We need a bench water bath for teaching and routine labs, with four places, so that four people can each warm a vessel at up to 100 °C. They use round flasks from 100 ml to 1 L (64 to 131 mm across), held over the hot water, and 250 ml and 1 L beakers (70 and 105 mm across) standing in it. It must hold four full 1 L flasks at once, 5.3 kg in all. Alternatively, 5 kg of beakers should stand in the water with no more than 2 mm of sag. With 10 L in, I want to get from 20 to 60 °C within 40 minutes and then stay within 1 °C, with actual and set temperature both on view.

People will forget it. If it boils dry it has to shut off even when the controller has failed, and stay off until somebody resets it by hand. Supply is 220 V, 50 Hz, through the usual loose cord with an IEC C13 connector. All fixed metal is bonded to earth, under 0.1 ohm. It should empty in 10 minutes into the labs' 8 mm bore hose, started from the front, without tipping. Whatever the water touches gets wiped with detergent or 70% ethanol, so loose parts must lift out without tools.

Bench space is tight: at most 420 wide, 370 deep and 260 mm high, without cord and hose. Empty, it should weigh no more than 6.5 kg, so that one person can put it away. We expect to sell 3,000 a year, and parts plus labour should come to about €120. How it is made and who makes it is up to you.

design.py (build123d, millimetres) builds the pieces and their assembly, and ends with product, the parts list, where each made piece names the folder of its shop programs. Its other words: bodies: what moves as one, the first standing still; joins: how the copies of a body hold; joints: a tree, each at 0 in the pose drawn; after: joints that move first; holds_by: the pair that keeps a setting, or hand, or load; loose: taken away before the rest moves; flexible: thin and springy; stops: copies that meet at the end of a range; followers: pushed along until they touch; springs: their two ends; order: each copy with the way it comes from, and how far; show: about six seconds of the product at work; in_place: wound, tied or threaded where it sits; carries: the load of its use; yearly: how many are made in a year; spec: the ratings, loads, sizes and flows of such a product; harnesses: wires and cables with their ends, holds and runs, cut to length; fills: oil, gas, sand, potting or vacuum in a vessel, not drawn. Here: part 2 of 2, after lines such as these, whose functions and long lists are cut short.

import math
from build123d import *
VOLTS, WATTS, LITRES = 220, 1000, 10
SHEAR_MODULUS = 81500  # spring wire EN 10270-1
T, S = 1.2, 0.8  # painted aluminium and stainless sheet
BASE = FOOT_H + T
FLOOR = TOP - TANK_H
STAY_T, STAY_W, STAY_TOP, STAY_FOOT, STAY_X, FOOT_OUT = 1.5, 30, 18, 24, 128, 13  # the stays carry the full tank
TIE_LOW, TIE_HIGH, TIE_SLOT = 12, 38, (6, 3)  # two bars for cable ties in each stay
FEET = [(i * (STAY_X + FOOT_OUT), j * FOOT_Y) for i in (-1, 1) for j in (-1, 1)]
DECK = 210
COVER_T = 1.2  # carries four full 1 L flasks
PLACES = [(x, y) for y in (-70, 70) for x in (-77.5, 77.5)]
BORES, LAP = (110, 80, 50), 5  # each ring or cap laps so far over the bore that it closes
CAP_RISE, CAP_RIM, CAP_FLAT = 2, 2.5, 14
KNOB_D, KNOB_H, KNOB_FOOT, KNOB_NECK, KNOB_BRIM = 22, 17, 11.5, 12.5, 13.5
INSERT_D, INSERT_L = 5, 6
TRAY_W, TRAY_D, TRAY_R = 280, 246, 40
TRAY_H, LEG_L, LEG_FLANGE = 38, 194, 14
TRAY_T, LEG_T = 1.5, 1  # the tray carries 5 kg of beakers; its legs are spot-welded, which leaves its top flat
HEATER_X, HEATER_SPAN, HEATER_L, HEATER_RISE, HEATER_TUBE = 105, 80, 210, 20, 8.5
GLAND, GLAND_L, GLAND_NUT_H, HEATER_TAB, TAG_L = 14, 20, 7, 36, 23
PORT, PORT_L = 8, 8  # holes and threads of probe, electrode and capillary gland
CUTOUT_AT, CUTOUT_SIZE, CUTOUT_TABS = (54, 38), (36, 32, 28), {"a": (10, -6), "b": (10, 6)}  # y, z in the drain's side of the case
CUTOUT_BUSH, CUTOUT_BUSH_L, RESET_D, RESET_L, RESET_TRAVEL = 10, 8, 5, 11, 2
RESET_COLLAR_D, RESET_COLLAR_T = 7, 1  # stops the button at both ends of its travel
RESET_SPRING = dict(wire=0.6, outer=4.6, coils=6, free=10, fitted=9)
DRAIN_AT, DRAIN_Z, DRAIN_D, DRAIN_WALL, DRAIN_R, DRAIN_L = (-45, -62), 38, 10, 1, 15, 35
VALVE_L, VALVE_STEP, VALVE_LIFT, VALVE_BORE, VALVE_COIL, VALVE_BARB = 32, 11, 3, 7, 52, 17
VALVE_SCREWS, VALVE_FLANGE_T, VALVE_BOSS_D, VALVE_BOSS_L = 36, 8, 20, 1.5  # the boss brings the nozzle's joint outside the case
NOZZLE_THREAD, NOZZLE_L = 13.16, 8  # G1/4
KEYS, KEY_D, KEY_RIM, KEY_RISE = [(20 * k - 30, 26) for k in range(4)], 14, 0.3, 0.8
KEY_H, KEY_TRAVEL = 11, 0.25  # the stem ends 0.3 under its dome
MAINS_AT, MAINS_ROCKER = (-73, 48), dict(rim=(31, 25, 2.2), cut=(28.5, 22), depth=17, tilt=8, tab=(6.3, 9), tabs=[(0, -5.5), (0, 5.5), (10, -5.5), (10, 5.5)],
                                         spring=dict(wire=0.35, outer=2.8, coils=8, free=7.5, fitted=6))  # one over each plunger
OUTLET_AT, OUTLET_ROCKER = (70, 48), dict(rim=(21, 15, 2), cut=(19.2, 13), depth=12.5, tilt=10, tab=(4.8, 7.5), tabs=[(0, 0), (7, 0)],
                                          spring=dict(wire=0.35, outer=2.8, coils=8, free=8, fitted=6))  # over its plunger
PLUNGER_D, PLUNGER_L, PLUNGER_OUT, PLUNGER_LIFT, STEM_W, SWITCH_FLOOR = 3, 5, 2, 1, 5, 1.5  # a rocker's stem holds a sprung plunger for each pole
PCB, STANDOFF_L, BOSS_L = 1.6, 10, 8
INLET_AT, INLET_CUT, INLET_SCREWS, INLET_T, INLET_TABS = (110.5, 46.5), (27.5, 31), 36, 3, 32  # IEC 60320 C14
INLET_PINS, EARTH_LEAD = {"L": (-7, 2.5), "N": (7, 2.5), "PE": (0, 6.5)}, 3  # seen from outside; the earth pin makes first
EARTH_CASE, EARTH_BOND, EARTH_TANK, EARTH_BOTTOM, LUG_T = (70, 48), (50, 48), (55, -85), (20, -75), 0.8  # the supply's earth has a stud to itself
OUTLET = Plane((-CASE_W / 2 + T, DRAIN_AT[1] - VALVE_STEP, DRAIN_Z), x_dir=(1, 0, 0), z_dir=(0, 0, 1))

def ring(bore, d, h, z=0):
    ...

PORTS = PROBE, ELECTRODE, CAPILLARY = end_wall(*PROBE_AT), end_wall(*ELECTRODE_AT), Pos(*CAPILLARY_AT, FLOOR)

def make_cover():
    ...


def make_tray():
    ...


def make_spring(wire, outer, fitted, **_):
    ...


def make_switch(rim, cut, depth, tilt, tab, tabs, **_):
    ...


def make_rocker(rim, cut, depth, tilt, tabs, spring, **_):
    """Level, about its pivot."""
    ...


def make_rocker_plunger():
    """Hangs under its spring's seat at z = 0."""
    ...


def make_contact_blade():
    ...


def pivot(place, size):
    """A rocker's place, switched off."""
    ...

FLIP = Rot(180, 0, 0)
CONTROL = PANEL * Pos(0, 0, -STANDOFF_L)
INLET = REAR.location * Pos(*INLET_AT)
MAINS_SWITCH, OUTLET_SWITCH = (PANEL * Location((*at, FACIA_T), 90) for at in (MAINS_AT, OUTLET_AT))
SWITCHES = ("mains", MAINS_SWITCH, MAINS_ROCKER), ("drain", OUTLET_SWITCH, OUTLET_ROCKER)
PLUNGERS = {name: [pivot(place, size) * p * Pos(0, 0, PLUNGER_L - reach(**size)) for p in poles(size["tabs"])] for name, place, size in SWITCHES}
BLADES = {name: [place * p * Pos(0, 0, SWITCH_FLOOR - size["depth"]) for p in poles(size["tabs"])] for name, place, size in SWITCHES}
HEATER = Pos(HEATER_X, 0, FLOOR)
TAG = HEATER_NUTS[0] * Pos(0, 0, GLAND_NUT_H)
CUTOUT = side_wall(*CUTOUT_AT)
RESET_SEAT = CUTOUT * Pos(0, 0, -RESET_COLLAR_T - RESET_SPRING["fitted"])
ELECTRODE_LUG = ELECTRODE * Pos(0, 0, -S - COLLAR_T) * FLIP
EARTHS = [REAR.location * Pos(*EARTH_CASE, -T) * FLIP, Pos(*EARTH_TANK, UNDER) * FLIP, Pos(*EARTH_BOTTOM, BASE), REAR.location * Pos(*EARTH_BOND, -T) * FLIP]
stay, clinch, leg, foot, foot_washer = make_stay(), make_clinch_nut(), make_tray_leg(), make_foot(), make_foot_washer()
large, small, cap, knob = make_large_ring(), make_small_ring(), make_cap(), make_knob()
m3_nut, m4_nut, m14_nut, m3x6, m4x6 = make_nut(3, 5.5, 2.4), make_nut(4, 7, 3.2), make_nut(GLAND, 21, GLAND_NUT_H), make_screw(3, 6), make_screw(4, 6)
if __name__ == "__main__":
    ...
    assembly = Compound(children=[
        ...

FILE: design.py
        *[p * make_rocker_plunger() for p in PLUNGERS["mains"]],  # Mains plunger
        *[p * make_contact_blade() for p in BLADES["mains"]],  # Mains contact blade
        OUTLET_SWITCH * make_switch(**OUTLET_ROCKER),  # Drain switch-1
        pivot(OUTLET_SWITCH, OUTLET_ROCKER) * make_rocker(**OUTLET_ROCKER),  # Drain rocker-1
        *[p * make_spring(**OUTLET_ROCKER["spring"]) for p in PLUNGERS["drain"]],  # Drain spring
        *[p * make_rocker_plunger() for p in PLUNGERS["drain"]],  # Drain plunger
        *[p * make_contact_blade() for p in BLADES["drain"]],  # Drain contact blade
        Pos(0, 0, FLOOR + TRAY_H - TRAY_T) * make_tray(),  # Tray-1
        *[Rot(0, 0, a) * Pos(0, TRAY_D / 2, FLOOR) * leg for a in (180, 0)],  # Tray leg
        Pos(0, 0, DECK) * make_cover(),  # Cover-1
        *[Pos(x, y, DECK) * large for x, y in PLACES],  # Large ring
        *[Pos(x, y, DECK) * small for x, y in PLACES],  # Small ring
        *[Pos(x, y, DECK) * cap for x, y in PLACES],  # Cap
        *[Pos(x, y, DECK + CAP_RISE) * knob for x, y in PLACES],  # Knob
        *[Pos(x, y, DECK + CAP_RISE) * FLIP * ring(4, INSERT_D, -INSERT_L) for x, y in PLACES],  # Knob insert
        *[Pos(x, y, DECK + CAP_RISE - S) * FLIP * m4x6 for x, y in PLACES],  # Knob screw
    ])


def copies(name, last, first=1):
    return [f"{name}-{k}" for k in range(first, last + 1)]


def made(folder, material, finish, **more):
    return {"folder": folder, "material": material, "finish": finish, **more}


def unit(name, material, finish, grams, *threads):
    return {"bought": name, "material": material, "finish": finish, "grams": grams, **({"threads": list(threads)} if threads else {})}


def coil(wire, outer, coils, free, **_):
    """The data of a spring that comes inside a bought unit."""
    rate = SHEAR_MODULUS * wire ** 4 / (8 * (outer - wire) ** 3 * coils)
    return f"spring {wire} x {outer} x {free}, {coils} active coils, free length {free}, {rate:.2f} N/mm"


def thread(d, pitch, start, end, male=True, at=(0, 0)):
    return {"male": male, "d": d, "pitch": pitch, "from": [*at, start], "to": [*at, end]}


def point(place, *at):
    return [round(v, 2) for v in (place * Pos(*at)).position]


def way(place, *along):
    return [round(v, 4) for v in (place * Pos(*along)).position - place.position]


def put(names, come, travel=30, **more):
    return {"put": [names] if isinstance(names, str) else names, "from": list(come), "travel": travel, **more}


def plug(board, ref, **more):
    return {"board": f"{board} board-1", "ref": ref, **more}


def tabs(on, width, place, out, **pins):
    """Receptacles on a unit's tabs; the pins are the roots of the tabs, in the unit's coordinates."""
    middle = [sum(axis) / len(pins) for axis in zip(*pins.values())]
    return {"on": on, "by": f"spade {width}", "at": point(place, *middle), "out": way(place, *out), "pins": {pin: point(place, *at) for pin, at in pins.items()}}


def switch_tabs(on, place, size, *names):
    return tabs(on, size["tab"][0], place, NZ, **{name: (*at, -size["depth"]) for name, at in zip(names, size["tabs"])})


def lug(on, place, out, **more):
    """Ring terminals on a stud's flange or a washer; what lies over them stands off by LUG_T."""
    return {"on": on, "by": "ring M4", "at": point(place, 0, 0, 1), "out": list(out), "row": way(place, *Z), **more}


def tie(stay, bar):
    x, y = FEET[stay - 1]
    return {"tie": f"Stay-{stay}", "at": [math.copysign(STAY_X - 3.5, x), y, BASE + bar], "along": list(Y)}


def lift(joint, grip, at, height, weight):
    return {"act": f"lift {joint.removesuffix(' 1')}", "joint": joint, "from": 0, "to": height, "grip": grip, "at": at, "hold": "Case front-1", "by": ["weight"],
            "curve": [[0, weight], [height, weight]], "source": "worked"}


def rock(joint, place, size, start, peak, snap):
    swing = 2 * size["tilt"]
    return {"act": f"switch {joint} on", "joint": joint, "from": 0, "to": swing, "grip": f"{joint.title()} rocker-1", "at": point(place, 0.35 * size["cut"][0], 0, 2 * size["rim"][2]),
            "hold": "Case front-1", "by": [part for c in CLICKS if c["rocker"] == joint for part in (c["spring"], c["pair"])], "source": "worked",
            "curve": [[0, start], [3, peak], [swing / 2 + 1, 0], [swing - 3, -snap], [swing - 0.5, -snap], [swing, peak]]}


X, Y, Z, NX, NY, NZ = (1, 0, 0), (0, 1, 0), (0, 0, 1), (-1, 0, 0), (0, -1, 0), (0, 0, -1)
WET, DRY = way(PROBE, 0, 0, 1), way(PROBE, 0, 0, -1)
FOUR, LIFT = range(1, 5), 160
CLICKS = [dict(rocker=name, joint=f"{name} plunger {k}", seat=seat, fitted=size["spring"]["fitted"], spring=f"{name.title()} spring-{k}",
               pair=[f"{name.title()} plunger-{k}", f"{name.title()} contact blade-{k}"]) for name, _, size in SWITCHES for k, seat in enumerate(PLUNGERS[name], 1)]
STAINLESS, PAINTED = ("stainless steel 304", "polished stainless steel"), ("aluminium 5754", "white paint")
BRIGHT = "stainless steel 304", "stainless steel"
A2 = {"material": "stainless steel 304", "finish": "stainless steel"}
HEATER_NAME = "tubular heating element 220 V 1000 W, water, U 80 x 210 with legs bent down, flanged glands M14, one foot"
VALVE_NAME = "solenoid drain valve 2/2, closed at rest, 220 V 6 W, 0 to 0.5 bar, 120 C, bore 7, flange with two M4 inserts"
CUTOUT_NAME = f"capillary thermal cut-out 120 C, opens when hot, hand reset, 250 V 16 A, bush M10, stainless bulb 4 x 70, button on a {coil(**RESET_SPRING)}"
MAINS_NAME = f"green lit mains rocker switch, 2-pole, 16 A 250 V, snap-in 28.5 x 22, 5 N, each pole with a {coil(**MAINS_ROCKER['spring'])}"
OUTLET_NAME = f"red rocker switch, 1-pole, 6 A 250 V, snap-in 19.2 x 13, 3 N, with a {coil(**OUTLET_ROCKER['spring'])}"
KEY_NAME = "tactile key 6 x 6, stem 11 high, through-hole, 1.6 N"
FOOT_NAME = "rubber foot 20 x 10, screw hole M4, 9 kg"
PV_NAME, SV_NAME = "LED display, 4 digits 0.8 inch, red, 0.3 W", "LED display, 4 digits 0.4 inch, green, 0.2 W"
BROWN, BLUE, EARTH = "0.75 mm2 brown silicone", "0.75 mm2 blue silicone", "1 mm2 green-yellow silicone"
RIM_STRIPS = [*copies("Long rim strip", 2), *copies("Short rim strip", 4)]
AMPS = round(WATTS / VOLTS, 1)

HARNESSES = [
    {"name": "Sensors", "after": "Electrode washer-1",
     "ends": {"control": plug("Control", "J2", after="Drain nozzle-1"),
              "probe": {"on": "Temperature probe-1", "by": "lead", "at": point(PROBE, 0, 0, -PORT_L), "out": DRY, "row": Y, "pitch": 1.2},
              "level": lug("Electrode washer-1", ELECTRODE_LUG, way(ELECTRODE, *Y))},
     "holds": {"fork": {"at": [166, 20, 70], "along": NZ}, "front": tie(4, TIE_LOW)},
     "runs": [["level", 60, "fork"], ["probe", 30, "fork"], {"via": ["fork", 135, [150, 35, 28], [125, 70, 23], "front", 140, [110, 124, 23], [45, 112, 28], "control"], "cover": "sleeve"}],
     "wires": [["NTC", "control.1", "probe.1", "AWG26 white PTFE"], ["GND", "control.2", "probe.2", "AWG26 black PTFE"],
               ["PROBE", "control.3", "level.1", "AWG26 yellow PTFE"], ["GND", "control.4", "probe.3", "AWG26 grey PTFE"]]},
    {"name": "Control", "after": "Drain nozzle-1",
     "ends": {"power": plug("Power", "J4"), "control": plug("Control", "J1")},
     "holds": {"rear": tie(1, TIE_HIGH), "front": tie(2, TIE_HIGH)},
     "runs": [{"via": ["power", 95, [-100, -125, 53], "rear", 210, [-122, -62, 55], "front", 205, [-100, 116, 42], [20, 108, 42], "control"], "cover": "sleeve"}],
     "wires": [[net, f"power.{pin}", f"control.{pin}", f"AWG24 {colour} silicone", 0.3] for pin, (net, colour) in enumerate((("+5V", "red"), ("HEAT", "white"), ("GND", "black")), 1)]},
    {"name": "Heater", "after": "Drain nozzle-1",
     "ends": {"power": plug("Power", "J2", keyed="red housing and header"),
              "cutout": tabs("Thermal cut-out-1", 6.3, CUTOUT, NZ, **{pin: (*at, -CUTOUT_SIZE[2] - 1) for pin, at in CUTOUT_TABS.items()}),
              **{name: tabs("Heater terminals-1", 6.3, HEATER, NZ, a=(0, s * HEATER_SPAN / 2, 7 - HEATER_TAB)) for name, s in (("hot", 1), ("cold", -1))}},
     "runs": [["power", 255, [12, -95, 30], [-15, -30, 36], [-90, 35, 36], "cutout", 255, [-60, 42, 38], [70, 40, 20], "hot"], ["power", 135, [35, -85, 24], [80, -50, 19], "cold"]],
     "wires": [["L_HEAT", "power.1", "cutout.a", BROWN, AMPS], ["L_ELEMENT", "cutout.b", "hot.a", BROWN, AMPS], ["N1", "power.2", "cold.a", BLUE, AMPS]]},
    {"name": "Drain", "after": "Drain nozzle-1",
     "ends": {"power": plug("Power", "J3", keyed="blue housing and header"), "switch": switch_tabs("Drain switch-1", OUTLET_SWITCH, OUTLET_ROCKER, "a", "b"),
              "valve": tabs("Drain valve-1", 6.3, OUTLET.location, Y, **{pin: (VALVE_L / 2 + 6 * s, VALVE_COIL - 7, 0) for pin, s in (("a", -1), ("b", 1))})},
     "holds": {"rear": tie(1, TIE_LOW), "front": tie(2, TIE_LOW), "fork": {"at": [-125, 45, 23], "along": Y}},
     "runs": [["power", 140, [-45, -105, 25], [-105, -124, 23], "rear", 150, "fork", 60, "front", 105, [-100, 126, 26], [-74, 116, 34], "switch"], ["valve", 80, "fork"]],
     "wires": [["L_FUSED", "power.1", "switch.a", BROWN, 0.03], ["L_VALVE", "switch.b", "valve.a", BROWN, 0.03], ["N1", "power.2", "valve.b", BLUE, 0.03]]},
    {"name": "Mains", "after": "Drain nozzle-1",
     "ends": {"inlet": tabs("Mains inlet-1", 4.8, INLET, NZ, **{pin: (*INLET_PINS[pin], 7 - INLET_TABS) for pin in "LN"}),
              "switch": switch_tabs("Mains switch-1", MAINS_SWITCH, MAINS_ROCKER, "L", "N", "L1", "N1"), "power": plug("Power", "J1")},
     "holds": {"rear": tie(3, TIE_HIGH), "front": tie(4, TIE_HIGH), "fork": {"at": [124, -60, 49], "along": Y}},
     "runs": [["inlet", 30, "rear", 42, "fork", 165, "front", 95, [105, 118, 50], [82, 104, 52], "switch"], ["power", 165, [25, -100, 42], [100, -95, 36], "fork"]],
     "wires": [["L", "inlet.L", "switch.L", BROWN, AMPS], ["N", "inlet.N", "switch.N", BLUE, AMPS], ["L1", "switch.L1", "power.1", BROWN, AMPS], ["N1", "switch.N1", "power.2", BLUE, AMPS]]},
    {"name": "Earth", "after": "Drain nozzle-1",
     "ends": {"inlet": tabs("Mains inlet-1", 4.8, INLET, NZ, PE=(*INLET_PINS["PE"], 7 - INLET_TABS)), "case": lug("Earth stud-1", EARTHS[0], NZ)},
     "runs": [["inlet", 105, [90, -110, 55], [75, -140, 25], "case"]],
     "wires": [["PE", "inlet.PE", "case.1", EARTH]]},
    {"name": "Bonding", "after": "Drain nozzle-1",
     "ends": {"case": lug("Earth stud-3", EARTHS[3], NZ), "tank": lug("Tank earth stud-1", EARTHS[1], NY),  # a ring for each wire, drawn as one
              "heater": tabs("Heater earth tag-1", 6.3, TAG, Y, PE=(0, TAG_L - 7, LUG_T / 2)),
              "bottom": lug("Earth stud-2", EARTHS[2], NX, after="Earth stud-2")},
     "runs": [["case", 90, [50, -140, 28], [54, -118, 54], "tank", 100, [80, -110, 60], "heater"],
              ["tank", 245, [35, -108, 56], [28, -55, 54], [10, -15, 50], [-25, -25, 20], [-15, -70, 16], "bottom"]],  # long enough to lay the bottom beside the bath
     "wires": [["PE", "case.1", "tank.1", EARTH], ["PE", "tank.1", "heater.PE", EARTH], ["PE", "tank.1", "bottom.1", EARTH]]},
]

ACTS = [
    lift("cap 1", "Knob-1", [*PLACES[0], DECK + KNOB_H / 2], 30, 0.25),
    *[lift(joint, grip, [PLACES[0][0] - bore / 2 - 1, PLACES[0][1], DECK - S - t], 30, weight)  # a finger hooks under the bore's edge
      for joint, grip, bore, t, weight in (("small ring 1", "Small ring-1", BORES[2], S, 0.3), ("large ring 1", "Large ring-1", BORES[1], S, 0.45), ("cover", "Cover-1", BORES[0], COVER_T, 10))],
    lift("tray", "Tray-1", [1 - TRAY_W / 2, 0, FLOOR + TRAY_H - TRAY_T], LIFT, 9.3),
    {"act": "stand a filled beaker on the tray", "mate": "beaker 250 ml", "from": 110, "to": 0, "at": [*PLACES[0], FLOOR + TRAY_H], "hold": "Tray-1", "by": ["weight"],
     "curve": [[110, -3.5], [0, -1]], "source": "worked"},
    {"act": "plug in the cord", "mate": "IEC C13 connector", "from": 0, "to": 16, "at": point(INLET, 0, 4.5, INLET_T), "hold": "Case rear-1", "by": ["the connector's contacts"],
     "curve": [[0, 1], [5, 3], [7, 30], [15, 25], [16, 50]], "source": "worked"},
    rock("mains", MAINS_SWITCH, MAINS_ROCKER, 4.3, 4.8, 2.9),
    {"act": "key press", "joint": "button 1", "from": 0, "to": KEY_TRAVEL, "grip": "Key button-1", "at": point(CONTROL, *KEYS[0], KEY_H), "hold": "Case front-1",
     "by": ["snap dome of the bought switch", "embossed dome of the overlay"], "curve": [[0, 2], [0.15, 4.5], [0.22, 3.8], [KEY_TRAVEL, 6]], "source": "worked"},
    rock("drain", OUTLET_SWITCH, OUTLET_ROCKER, 2.9, 3, 1.9),
    {"act": "reset the cut-out", "joint": "reset", "from": 0, "to": RESET_TRAVEL, "grip": "Reset button-1", "at": point(CUTOUT, 0, 0, RESET_L), "hold": "Case front-1",
     "by": ["Reset spring-1"], "curve": [[0, 3.4], [RESET_TRAVEL, 10.3]], "source": "worked"},  # without the snap disc, which the button meets only after a trip
]

product = {
    "name": "Four-place water bath",
    "yearly": 3000,
    "pieces": {
        "Case front": made("case_front", *PAINTED),
        "Case rear": made("case_rear", *PAINTED),
        "Seam strip": made("seam_strip", *PAINTED),
        "Drip shield": made("drip_shield", *PAINTED),
        "Bottom": made("bottom", *PAINTED),
        "Tank": made("tank", *STAINLESS),
        "Stay": made("stay", *BRIGHT),
        "Drain tube": made("drain_tube", *BRIGHT),
        "Cover": made("cover", *STAINLESS),
        "Large ring": made("large_ring", *STAINLESS),
        "Small ring": made("small_ring", *STAINLESS),
        "Cap": made("cap", *STAINLESS),
        "Tray": made("tray", *STAINLESS),
        "Tray leg": made("tray_leg", *STAINLESS),
        "Knob": made("knob", "bakelite", "black plastic"),
        "Drain hose": made("drain_hose", "silicone", "white rubber", flexible=True),
        "Heater seal": made("heater_seal", "silicone", "white rubber"),
        "Port seal": made("port_seal", "silicone", "white rubber"),
        "Electrode bush": made("electrode_bush", "PTFE", "white plastic"),
        "Electrode collar": made("electrode_collar", "PTFE", "white plastic"),
        "Heat shield": made("heat_shield", "felt", "grey felt"),  # glass-fibre felt
        "Long rim strip": made("long_rim_strip", "foam", "grey foam"),  # soft silicone foam with adhesive on one side
        "Short rim strip": made("short_rim_strip", "foam", "grey foam"),
        "Overlay": made("overlay", "PET", "#0f7a78 plastic", flexible=True),
        "Window": made("window", "PET", "clear", flexible=True),
        "Rating plate": made("rating_plate", "PET", "#b4b9be plastic"),
        "Control board": made("control_board", "FR4", "black circuit board"),
        "Power board": made("power_board", "FR4", "green circuit board"),
        "Heater": unit(HEATER_NAME, "stainless steel 304", "stainless steel", 190, *[thread(GLAND, 1.5, 0, -GLAND_L, at=(0, s * HEATER_SPAN / 2)) for s in (-1, 1)]),
        "Heater terminals": unit(HEATER_NAME, "ceramic", "white", 3),
        "Terminal boot": unit("silicone boot for a heater terminal with a 6.3 receptacle", "silicone", "white rubber", 1),
        "Heater earth tag": unit("earth tag for an M14 gland, tab 6.3", "tinned brass", "tin", 2),
        "Temperature probe": unit("NTC temperature probe 10k, 4 x 30, flanged, M8, with two leads and a third on its sheath", "stainless steel 304", "stainless steel", 18, thread(PORT, 1.25, 0, -PORT_L)),
        "Thermal cut-out": unit(CUTOUT_NAME, "phenolic", "black plastic", 50, thread(CUTOUT_BUSH, 1, 0, CUTOUT_BUSH_L)),
        "Reset button": unit(CUTOUT_NAME, "pa66", "red plastic", 0.3),
        "Reset spring": unit(CUTOUT_NAME, "spring steel", "steel", 0.2),
        "Cut-out capillary": {**unit(CUTOUT_NAME, "stainless steel 304", "stainless steel", 6), "flexible": True},
        "Capillary gland": unit("packing gland M8 for a capillary of 1, flanged, passes a bulb of 4", "stainless steel 304", "stainless steel", 16, thread(PORT, 1.25, 0, -PORT_L)),  # drawn solid, with its split packing shut
        "Capillary tie": unit("stainless cable tie 4.6 x 100", "stainless steel 304", "stainless steel", 0.4),  # drawn without its head
        "Port washer": unit("large washer ISO 7093 M8, stainless A2", "stainless steel 304", "stainless steel", 6.3),
        "Drain valve": unit(VALVE_NAME, "PPS-GF40", "black plastic", 92, *[
            {"male": False, "d": d, "pitch": pitch, "from": [start, 0, z], "to": [start + length, 0, z]}
            for d, pitch, start, length, z in ((NOZZLE_THREAD, 1.337, -VALVE_BOSS_L, NOZZLE_L + 1, 0), *[(4, 0.7, 0, VALVE_FLANGE_T, s * VALVE_SCREWS / 2) for s in (-1, 1)])]),
        "Drain nozzle": unit("hose tail G1/4 for hose 8, polypropylene, 100 C without pressure", "PP", "white plastic", 2, thread(NOZZLE_THREAD, 1.337, 0, -NOZZLE_L)),
        "Valve plunger": unit(VALVE_NAME, "stainless steel 430", "stainless steel", 14),
        "Hose clip": unit("stepless ear clip for hose 14", "stainless steel 304", "stainless steel", 2),  # drawn without its ear
        "Mains inlet": unit("IEC appliance inlet C14, 10 A, with fuse 5 x 20 T6.3 A, screws 36 apart, 4.8 mm tabs", "pa6", "black plastic", 18),
        "Mains switch": unit(MAINS_NAME, "pa66", "black plastic", 11),
        "Mains rocker": unit(MAINS_NAME, "pc", "#18b83a plastic", 4),
        "Mains spring": unit(MAINS_NAME, "spring steel", "steel", 0.06),
        "Mains plunger": unit(MAINS_NAME, "pa66", "white plastic", 0.04),
        "Mains contact blade": unit(MAINS_NAME, "silver plated brass", "silver", 0.13),
        "Drain switch": unit(OUTLET_NAME, "pa66", "black plastic", 3),
        "Drain rocker": unit(OUTLET_NAME, "pc", "#7a1f28 plastic", 1),
        "Drain spring": unit(OUTLET_NAME, "spring steel", "steel", 0.06),
        "Drain plunger": unit(OUTLET_NAME, "pa66", "white plastic", 0.04),
        "Drain contact blade": unit(OUTLET_NAME, "silver plated brass", "silver", 0.13),
        "Key switch": unit(KEY_NAME, "pa6", "black plastic", 0.25),  # keys and displays are drawn without their pins
        "Key button": unit(KEY_NAME, "pom", "grey plastic", 0.1),
        "Large display": unit(PV_NAME, "epoxy", "black plastic", 16),
        "Large LED digits": unit(PV_NAME, "epoxy", "#d8402c plastic", 0.3),
        "Small display": unit(SV_NAME, "epoxy", "black plastic", 5),
        "Small LED digits": unit(SV_NAME, "epoxy", "#a8c838 plastic", 0.1),
        "Foot": unit(FOOT_NAME, "rubber", "black rubber", 2.8),
        "Foot washer": unit(FOOT_NAME, "zinc steel", "zinc steel", 0.6),
        "Earth stud": unit("weld stud M4 x 8, ISO 13918 PT, aluminium AlMg3", "aluminium 5754", "aluminium", 0.3, thread(4, 0.7, 1, 8)),
        "Tank earth stud": unit("weld stud M4 x 8, ISO 13918 PT, stainless A2", "stainless steel 304", "stainless steel", 0.9, thread(4, 0.7, 1, 8)),
        "Earth washer": unit("toothed lock washer DIN 6797 A, M4", "spring steel", "zinc steel", 0.1),  # drawn without its teeth
        "Board boss": unit("tapped weld boss M3, 5 x 8, ISO 13918 IT, aluminium AlMg3", "aluminium 5754", "aluminium", 0.3, thread(3, 0.5, BOSS_L, BOSS_L - 6, male=False)),
        "Inlet screw": unit("countersunk cross-recess screw ISO 7046 M3 x 10", "steel", "nickel", 0.6, thread(3, 0.5, -1.25, -10)),
        "Electrode washer": unit("large washer ISO 7093 M4, stainless A2", "stainless steel 304", "stainless steel", 0.8),
        "Electrode lock washer": unit("split spring washer DIN 127 B for M4", "spring steel", "zinc steel", 0.2),  # drawn flat
        "Level electrode": unit("pan head screw with collar DIN 967 M4 x 20, stainless A2", "stainless steel 304", "stainless steel", 3, thread(4, 0.7, 0, -20)),
        "Nozzle O-ring": {"bought": "ORING 13x1.5", "material": "EPDM rubber"},
        "Electrode O-ring": {"bought": "ORING 4x1", "material": "EPDM rubber"},
        "Stay nut": {"bought": "CLINCH M4", "material": "stainless steel 17-4PH", "finish": "stainless steel"},  # harder than the stay
        "Knob insert": {"bought": "INSERT M4x6"},
        "Knob screw": {"bought": "ISO7045 M4x6", **A2},
        "Valve screw": {"bought": "ISO7045 M4x8", **A2},
        **{name: {"bought": size} for name, size in {
            "Case nut": "CLINCH M4", "Standoff": "STANDOFF M3x10",
            "Bottom screw": "ISO7045 M4x6", "Foot screw": "ISO7045 M4x8", "Power board screw": "ISO7045 M3x6", "Control board screw": "ISO7045 M3x6",
            "Heater washer": "ISO7089 M14", "Heater nut": "ISO4035 M14x1.5", "Heater lock nut": "ISO4035 M14x1.5", "Probe nut": "ISO4035 M8", "Gland nut": "ISO4035 M8",
            "Electrode nut": "ISO10511 M4", "Earth nut": "ISO4032 M4", "Cut-out nut": "ISO4035 M10x1", "Inlet nut": "ISO10511 M3"}.items()},
    },
    "bodies": {
        "frame": ["Case front-1"],
        "tray": ["Tray-1", *copies("Tray leg", 2)],
        "cover": ["Cover-1"],
        **{f"large ring {k}": [f"Large ring-{k}"] for k in FOUR},
        **{f"small ring {k}": [f"Small ring-{k}"] for k in FOUR},
        **{f"cap {k}": [f"Cap-{k}", f"Knob-{k}", f"Knob insert-{k}", f"Knob screw-{k}"] for k in FOUR},
        **{f"button {k}": [f"Key button-{k}"] for k in FOUR},
        "mains rocker": ["Mains rocker-1"],
        "drain rocker": ["Drain rocker-1"],
        **{c["joint"]: c["pair"][:1] for c in CLICKS},
        "plunger": ["Valve plunger-1"],
        "reset button": ["Reset button-1"],
    },

    "joins": [
        *[[strip, half, "weld"] for strip in copies("Seam strip", 2) for half in ("Case front-1", "Case rear-1")],  # spot welds
        ["Drip shield-1", "Case rear-1", "weld"],  # spot welds
        *[[stay, "Tank-1", "weld"] for stay in copies("Stay", 4)],  # spot welds
        *[[leg, "Tray-1", "weld"] for leg in copies("Tray leg", 2)],  # spot welds
        ["Drain tube-1", "Tank-1", "weld"],  # TIG, all round
        ["Tank earth stud-1", "Tank-1", "weld"],  # capacitor discharge
        *[[stud, "Case rear-1", "weld"] for stud in ("Earth stud-1", "Earth stud-3", *copies("Board boss", 4))],
        ["Earth stud-2", "Bottom-1", "weld"],
        *[[f"Case nut-{k}", "Case rear-1" if k < 5 else "Case front-1", "press"] for k in range(1, 9)],
        *[[f"Stay nut-{k}", f"Stay-{k}", "press"] for k in FOUR],
        *[[f"Standoff-{k}", "Case front-1", "press"] for k in FOUR],
        *[[strip, "Tank-1", "glue"] for strip in RIM_STRIPS],
        ["Heat shield-1", "Tank-1", "glue"],  # silicone adhesive
        ["Window-1", "Case front-1", "glue"], ["Window-1", "Overlay-1", "glue"], ["Rating plate-1", "Case rear-1", "glue"],
        ["Mains switch-1", "Case front-1", "snap"], ["Drain switch-1", "Case front-1", "snap"],
        *[[part, "Control board-1", "solder"] for part in ("Large display-1", "Small display-1", *copies("Key switch", 4))],
        *[[band, held, "tie"] for band in copies("Capillary tie", 2) for held in ("Heater-1", "Cut-out capillary-1")],
        *[[boot, "Heater terminals-1", "press"] for boot in copies("Terminal boot", 2)],
        *[[clip, "Drain hose-1", "clamp"] for clip in copies("Hose clip", 2)],
        ["Drain hose-1", "Drain tube-1", "clamp"], ["Drain hose-1", "Drain valve-1", "clamp"],
        *[[f"Knob-{k}", f"Knob insert-{k}", "overmould"] for k in FOUR],
        *[[f"{size} LED digits-1", f"{size} display-1", "glue"] for size in ("Large", "Small")],  # cast in epoxy by the display's maker
    ],
    "joints": [
        {"name": "cover", "type": "slide", "on": "frame", "moves": "cover", "at": [0, 0, DECK], "axis": Z, "range": [0, LIFT], "loose": True},
        {"name": "tray", "type": "slide", "on": "frame", "moves": "tray", "at": [0, 0, FLOOR], "axis": Z, "range": [0, LIFT], "loose": True, "after": {"cover": LIFT}},
        *[{"name": f"{piece} {k}", "type": "slide", "on": on.format(k), "moves": f"{piece} {k}", "at": [*PLACES[k - 1], DECK], "axis": Z, "range": [0, 30], "loose": True}
          for piece, on in (("large ring", "cover"), ("small ring", "large ring {}"), ("cap", "small ring {}")) for k in FOUR],
        *[{"name": name, "type": "hinge", "on": "frame", "moves": f"{name} rocker", "at": point(place, 0, 0, size["rim"][2] / 2), "axis": X, "range": [0, 2 * size["tilt"]],
           "holds_by": [f"{name.title()} switch-1", f"{name.title()} rocker-1"]} for name, place, size in SWITCHES],
        *[{"name": c["joint"], "type": "slide", "on": f"{c['rocker']} rocker", "moves": c["joint"], "at": point(c["seat"], 0, 0, 0), "axis": way(c["seat"], *Z), "range": [0, PLUNGER_LIFT]} for c in CLICKS],
        *[{"name": f"button {k}", "type": "slide", "on": "frame", "moves": f"button {k}", "at": point(CONTROL, *KEYS[k - 1], KEY_H), "axis": NY, "range": [0, KEY_TRAVEL]} for k in FOUR],
        {"name": "valve", "type": "slide", "on": "frame", "moves": "plunger", "at": point(OUTLET.location, VALVE_L / 2, 6, 0), "axis": Y, "range": [0, VALVE_LIFT]},  # its coil opens it, its spring shuts it
        {"name": "reset", "type": "slide", "on": "frame", "moves": "reset button", "at": point(CUTOUT, 0, 0, RESET_L), "axis": X, "range": [0, RESET_TRAVEL]},
    ],
    "stops": [*[{"joint": name, "at": at, "between": [f"{name.title()} rocker-1", f"{name.title()} switch-1"]} for name, _, size in SWITCHES for at in (0, 2 * size["tilt"])],
              *[{"joint": "reset", "at": at, "between": ["Reset button-1", "Thermal cut-out-1"]} for at in (0, RESET_TRAVEL)]],
    "followers": [{"joint": c["joint"], "between": c["pair"], "toward": -1} for c in CLICKS],
    "springs": [*[{"copy": c["spring"], "from": [c["joint"], point(c["seat"], 0, 0, 0)], "to": [f"{c['rocker']} rocker", point(c["seat"], 0, 0, c["fitted"])]} for c in CLICKS],
                {"copy": "Reset spring-1", "from": ["frame", point(RESET_SEAT, 0, 0, 0)], "to": ["reset button", point(CUTOUT, 0, 0, -RESET_COLLAR_T)]}],
    "order": [
        put("Case front-1", Z), put(copies("Case nut", 8, 5), Z, 10), put(copies("Standoff", 4), Y),
        {"group": "rear", "steps": [put("Case rear-1", Z), put(copies("Case nut", 4), Z, 10), put(["Earth stud-1", "Earth stud-3", *copies("Board boss", 4)], Y), put("Drip shield-1", Y)]},  # the stud gun needs the bare wall
        put("@rear", NY), put("Seam strip-1", X), put("Seam strip-2", NX),  # the welded case is then powder-coated
        {"group": "controller", "steps": [
            put("Control board-1", Y), put(["Large display-1", "Large LED digits-1"], Y), put(["Small display-1", "Small LED digits-1"], Y),
            *[put([f"Key switch-{k}", f"Key button-{k}"], Y) for k in FOUR]]},
        put("@controller", NY), put(copies("Control board screw", 4), NY),
        {"group": "facia", "steps": [put("Overlay-1", Y), put("Window-1", NY)]}, put("@facia", Y),
        put(["Mains switch-1", "Mains rocker-1", *copies("Mains spring", 2), *copies("Mains plunger", 2), *copies("Mains contact blade", 2)], Y, 40),
        put(["Drain switch-1", "Drain rocker-1", "Drain spring-1", "Drain plunger-1", "Drain contact blade-1"], Y),
        put("Power board-1", Y), put(copies("Power board screw", 4), Y),
        put("Mains inlet-1", NY, 40), put(copies("Inlet screw", 2), NY), put(copies("Inlet nut", 2), Y),
        {"group": "tank", "steps": [
            put("Tank-1", Z), *[step for k in FOUR for step in ({"group": f"stay {k}", "steps": [put(f"Stay-{k}", Z), put(f"Stay nut-{k}", Z, 10)]}, put(f"@stay {k}", NZ))],
            put("Drain tube-1", NZ), put("Tank earth stud-1", NZ),  # the welded tank is then pickled
            put(copies("Heater seal", 2), Z, 160), put(["Heater-1", "Heater terminals-1"], Z, 190), put(copies("Heater washer", 2), NZ, 40), put(copies("Heater nut", 2), NZ, 40),
            put("Heater earth tag-1", NZ, 40), put(copies("Heater lock nut", 2), NZ, 40),
            put(copies("Port seal", 2), WET), put("Temperature probe-1", WET), put("Port washer-1", DRY), put("Probe nut-1", DRY),
            put("Port seal-3", Z, 160), put("Capillary gland-1", Z, 160), put("Port washer-2", NZ), put("Gland nut-1", NZ),
            *[put(f"{name}-1", WET) for name in ("Electrode bush", "Electrode O-ring", "Level electrode")],
            *[put(f"Electrode {name}-1", DRY) for name in ("collar", "washer", "lock washer", "nut")],
            put("Heat shield-1", Y), put(RIM_STRIPS, NZ)]},
        put("@tank", Z, 220),
        {"put": ["Drain valve-1", "Valve plunger-1"], "path": [[3, 0, 0], [0, 10, 0], [20, 0, 0], [0, 0, -70]]}, put(copies("Valve screw", 2), NX),
        put("Drain hose-1", NZ, 40), {"put": copies("Hose clip", 2), "in_place": "threaded"},  # the soft hose is bowed and pushed on both stubs, with its clips on it
        {"put": ["Thermal cut-out-1", "Reset button-1", "Reset spring-1"], "path": [[35, 0, 0], [0, 0, -60]]}, put("Cut-out nut-1", NX),
        {"put": ["Cut-out capillary-1"], "in_place": "threaded"}, {"put": copies("Capillary tie", 2), "in_place": "tied"},
        put("Nozzle O-ring-1", NX), put("Drain nozzle-1", NX), put(copies("Terminal boot", 2), NZ),
        put(["Earth washer-1", "Earth washer-4"], Y), put(["Earth nut-1", "Earth nut-4"], Y), put("Earth washer-2", NZ), put("Earth nut-2", NZ),
        {"group": "bottom", "steps": [put("Bottom-1", Z), put("Earth stud-2", Z), put("Earth washer-3", Z), put("Earth nut-3", Z)]},
        put("@bottom", NZ), put(copies("Bottom screw", 8), NZ),
        *[put([f"Foot-{k}", f"Foot washer-{k}"], NZ) for k in FOUR], put(copies("Foot screw", 4), NZ), put("Rating plate-1", NY),
        {"group": "tray", "steps": [put("Tray-1", Z), put(copies("Tray leg", 2), NZ)]}, put("@tray", Z, 160),
        put("Cover-1", Z), put(copies("Large ring", 4), Z), put(copies("Small ring", 4), Z),
        *[step for k in FOUR for step in (
            {"group": f"cap {k}", "steps": [put(f"Knob insert-{k}", Z), put(f"Knob-{k}", Z), put(f"Cap-{k}", NZ), put(f"Knob screw-{k}", NZ)]}, put(f"@cap {k}", Z))],
    ],
    "show": [{"move": {"mains": 16}, "seconds": 0.5}, {"light": True, "seconds": 1}, {"move": {"cap 1": 30, "cap 4": 30}, "seconds": 1},
             {"move": {"small ring 1": 30}, "seconds": 1}, {"move": {"large ring 1": 30}, "seconds": 1}, {"move": {"cover": 90}, "seconds": 1.5}],
    "harnesses": HARNESSES,
    "carries": [{"on": ["Tray-1"], "newtons": 50}, {"on": ["Cover-1"], "newtons": 52}],  # 5 kg on the tray, four full 1 L flasks in the openings
    "fills": [{"in": "Tank-1", "of": "water", "litres": LITRES}],
    "spec": {
        "size": [370, 340, 220], "grams": 6000 + 1000 * LITRES,
        "volts": VOLTS, "watts": WATTS, "hot": {"Heater-1": 120},
        "wetted": [f"{name}-1" for name in ("Tank", "Tray", "Tray leg", "Cover", "Large ring", "Small ring", "Cap", "Knob screw", "Heater", "Heater seal", "Temperature probe", "Port seal",
                                            "Cut-out capillary", "Capillary gland", "Capillary tie", "Nozzle O-ring",
                                            "Level electrode", "Electrode bush", "Electrode O-ring", "Drain tube", "Drain hose", "Drain valve", "Valve plunger", "Drain nozzle")],
        "meets": ["water", "ethanol"], "range_c": [5, 100],
        "flows": [{"of": "water", "bar": 0.015, "in": [*DRAIN_AT, FLOOR - 2], "out": point(OUTLET.location, -15, 0, 0), "open": {"valve": VALVE_LIFT}, "shut": {"valve": 0}, "bore": 6}],
        "acts": ACTS,
    },
}
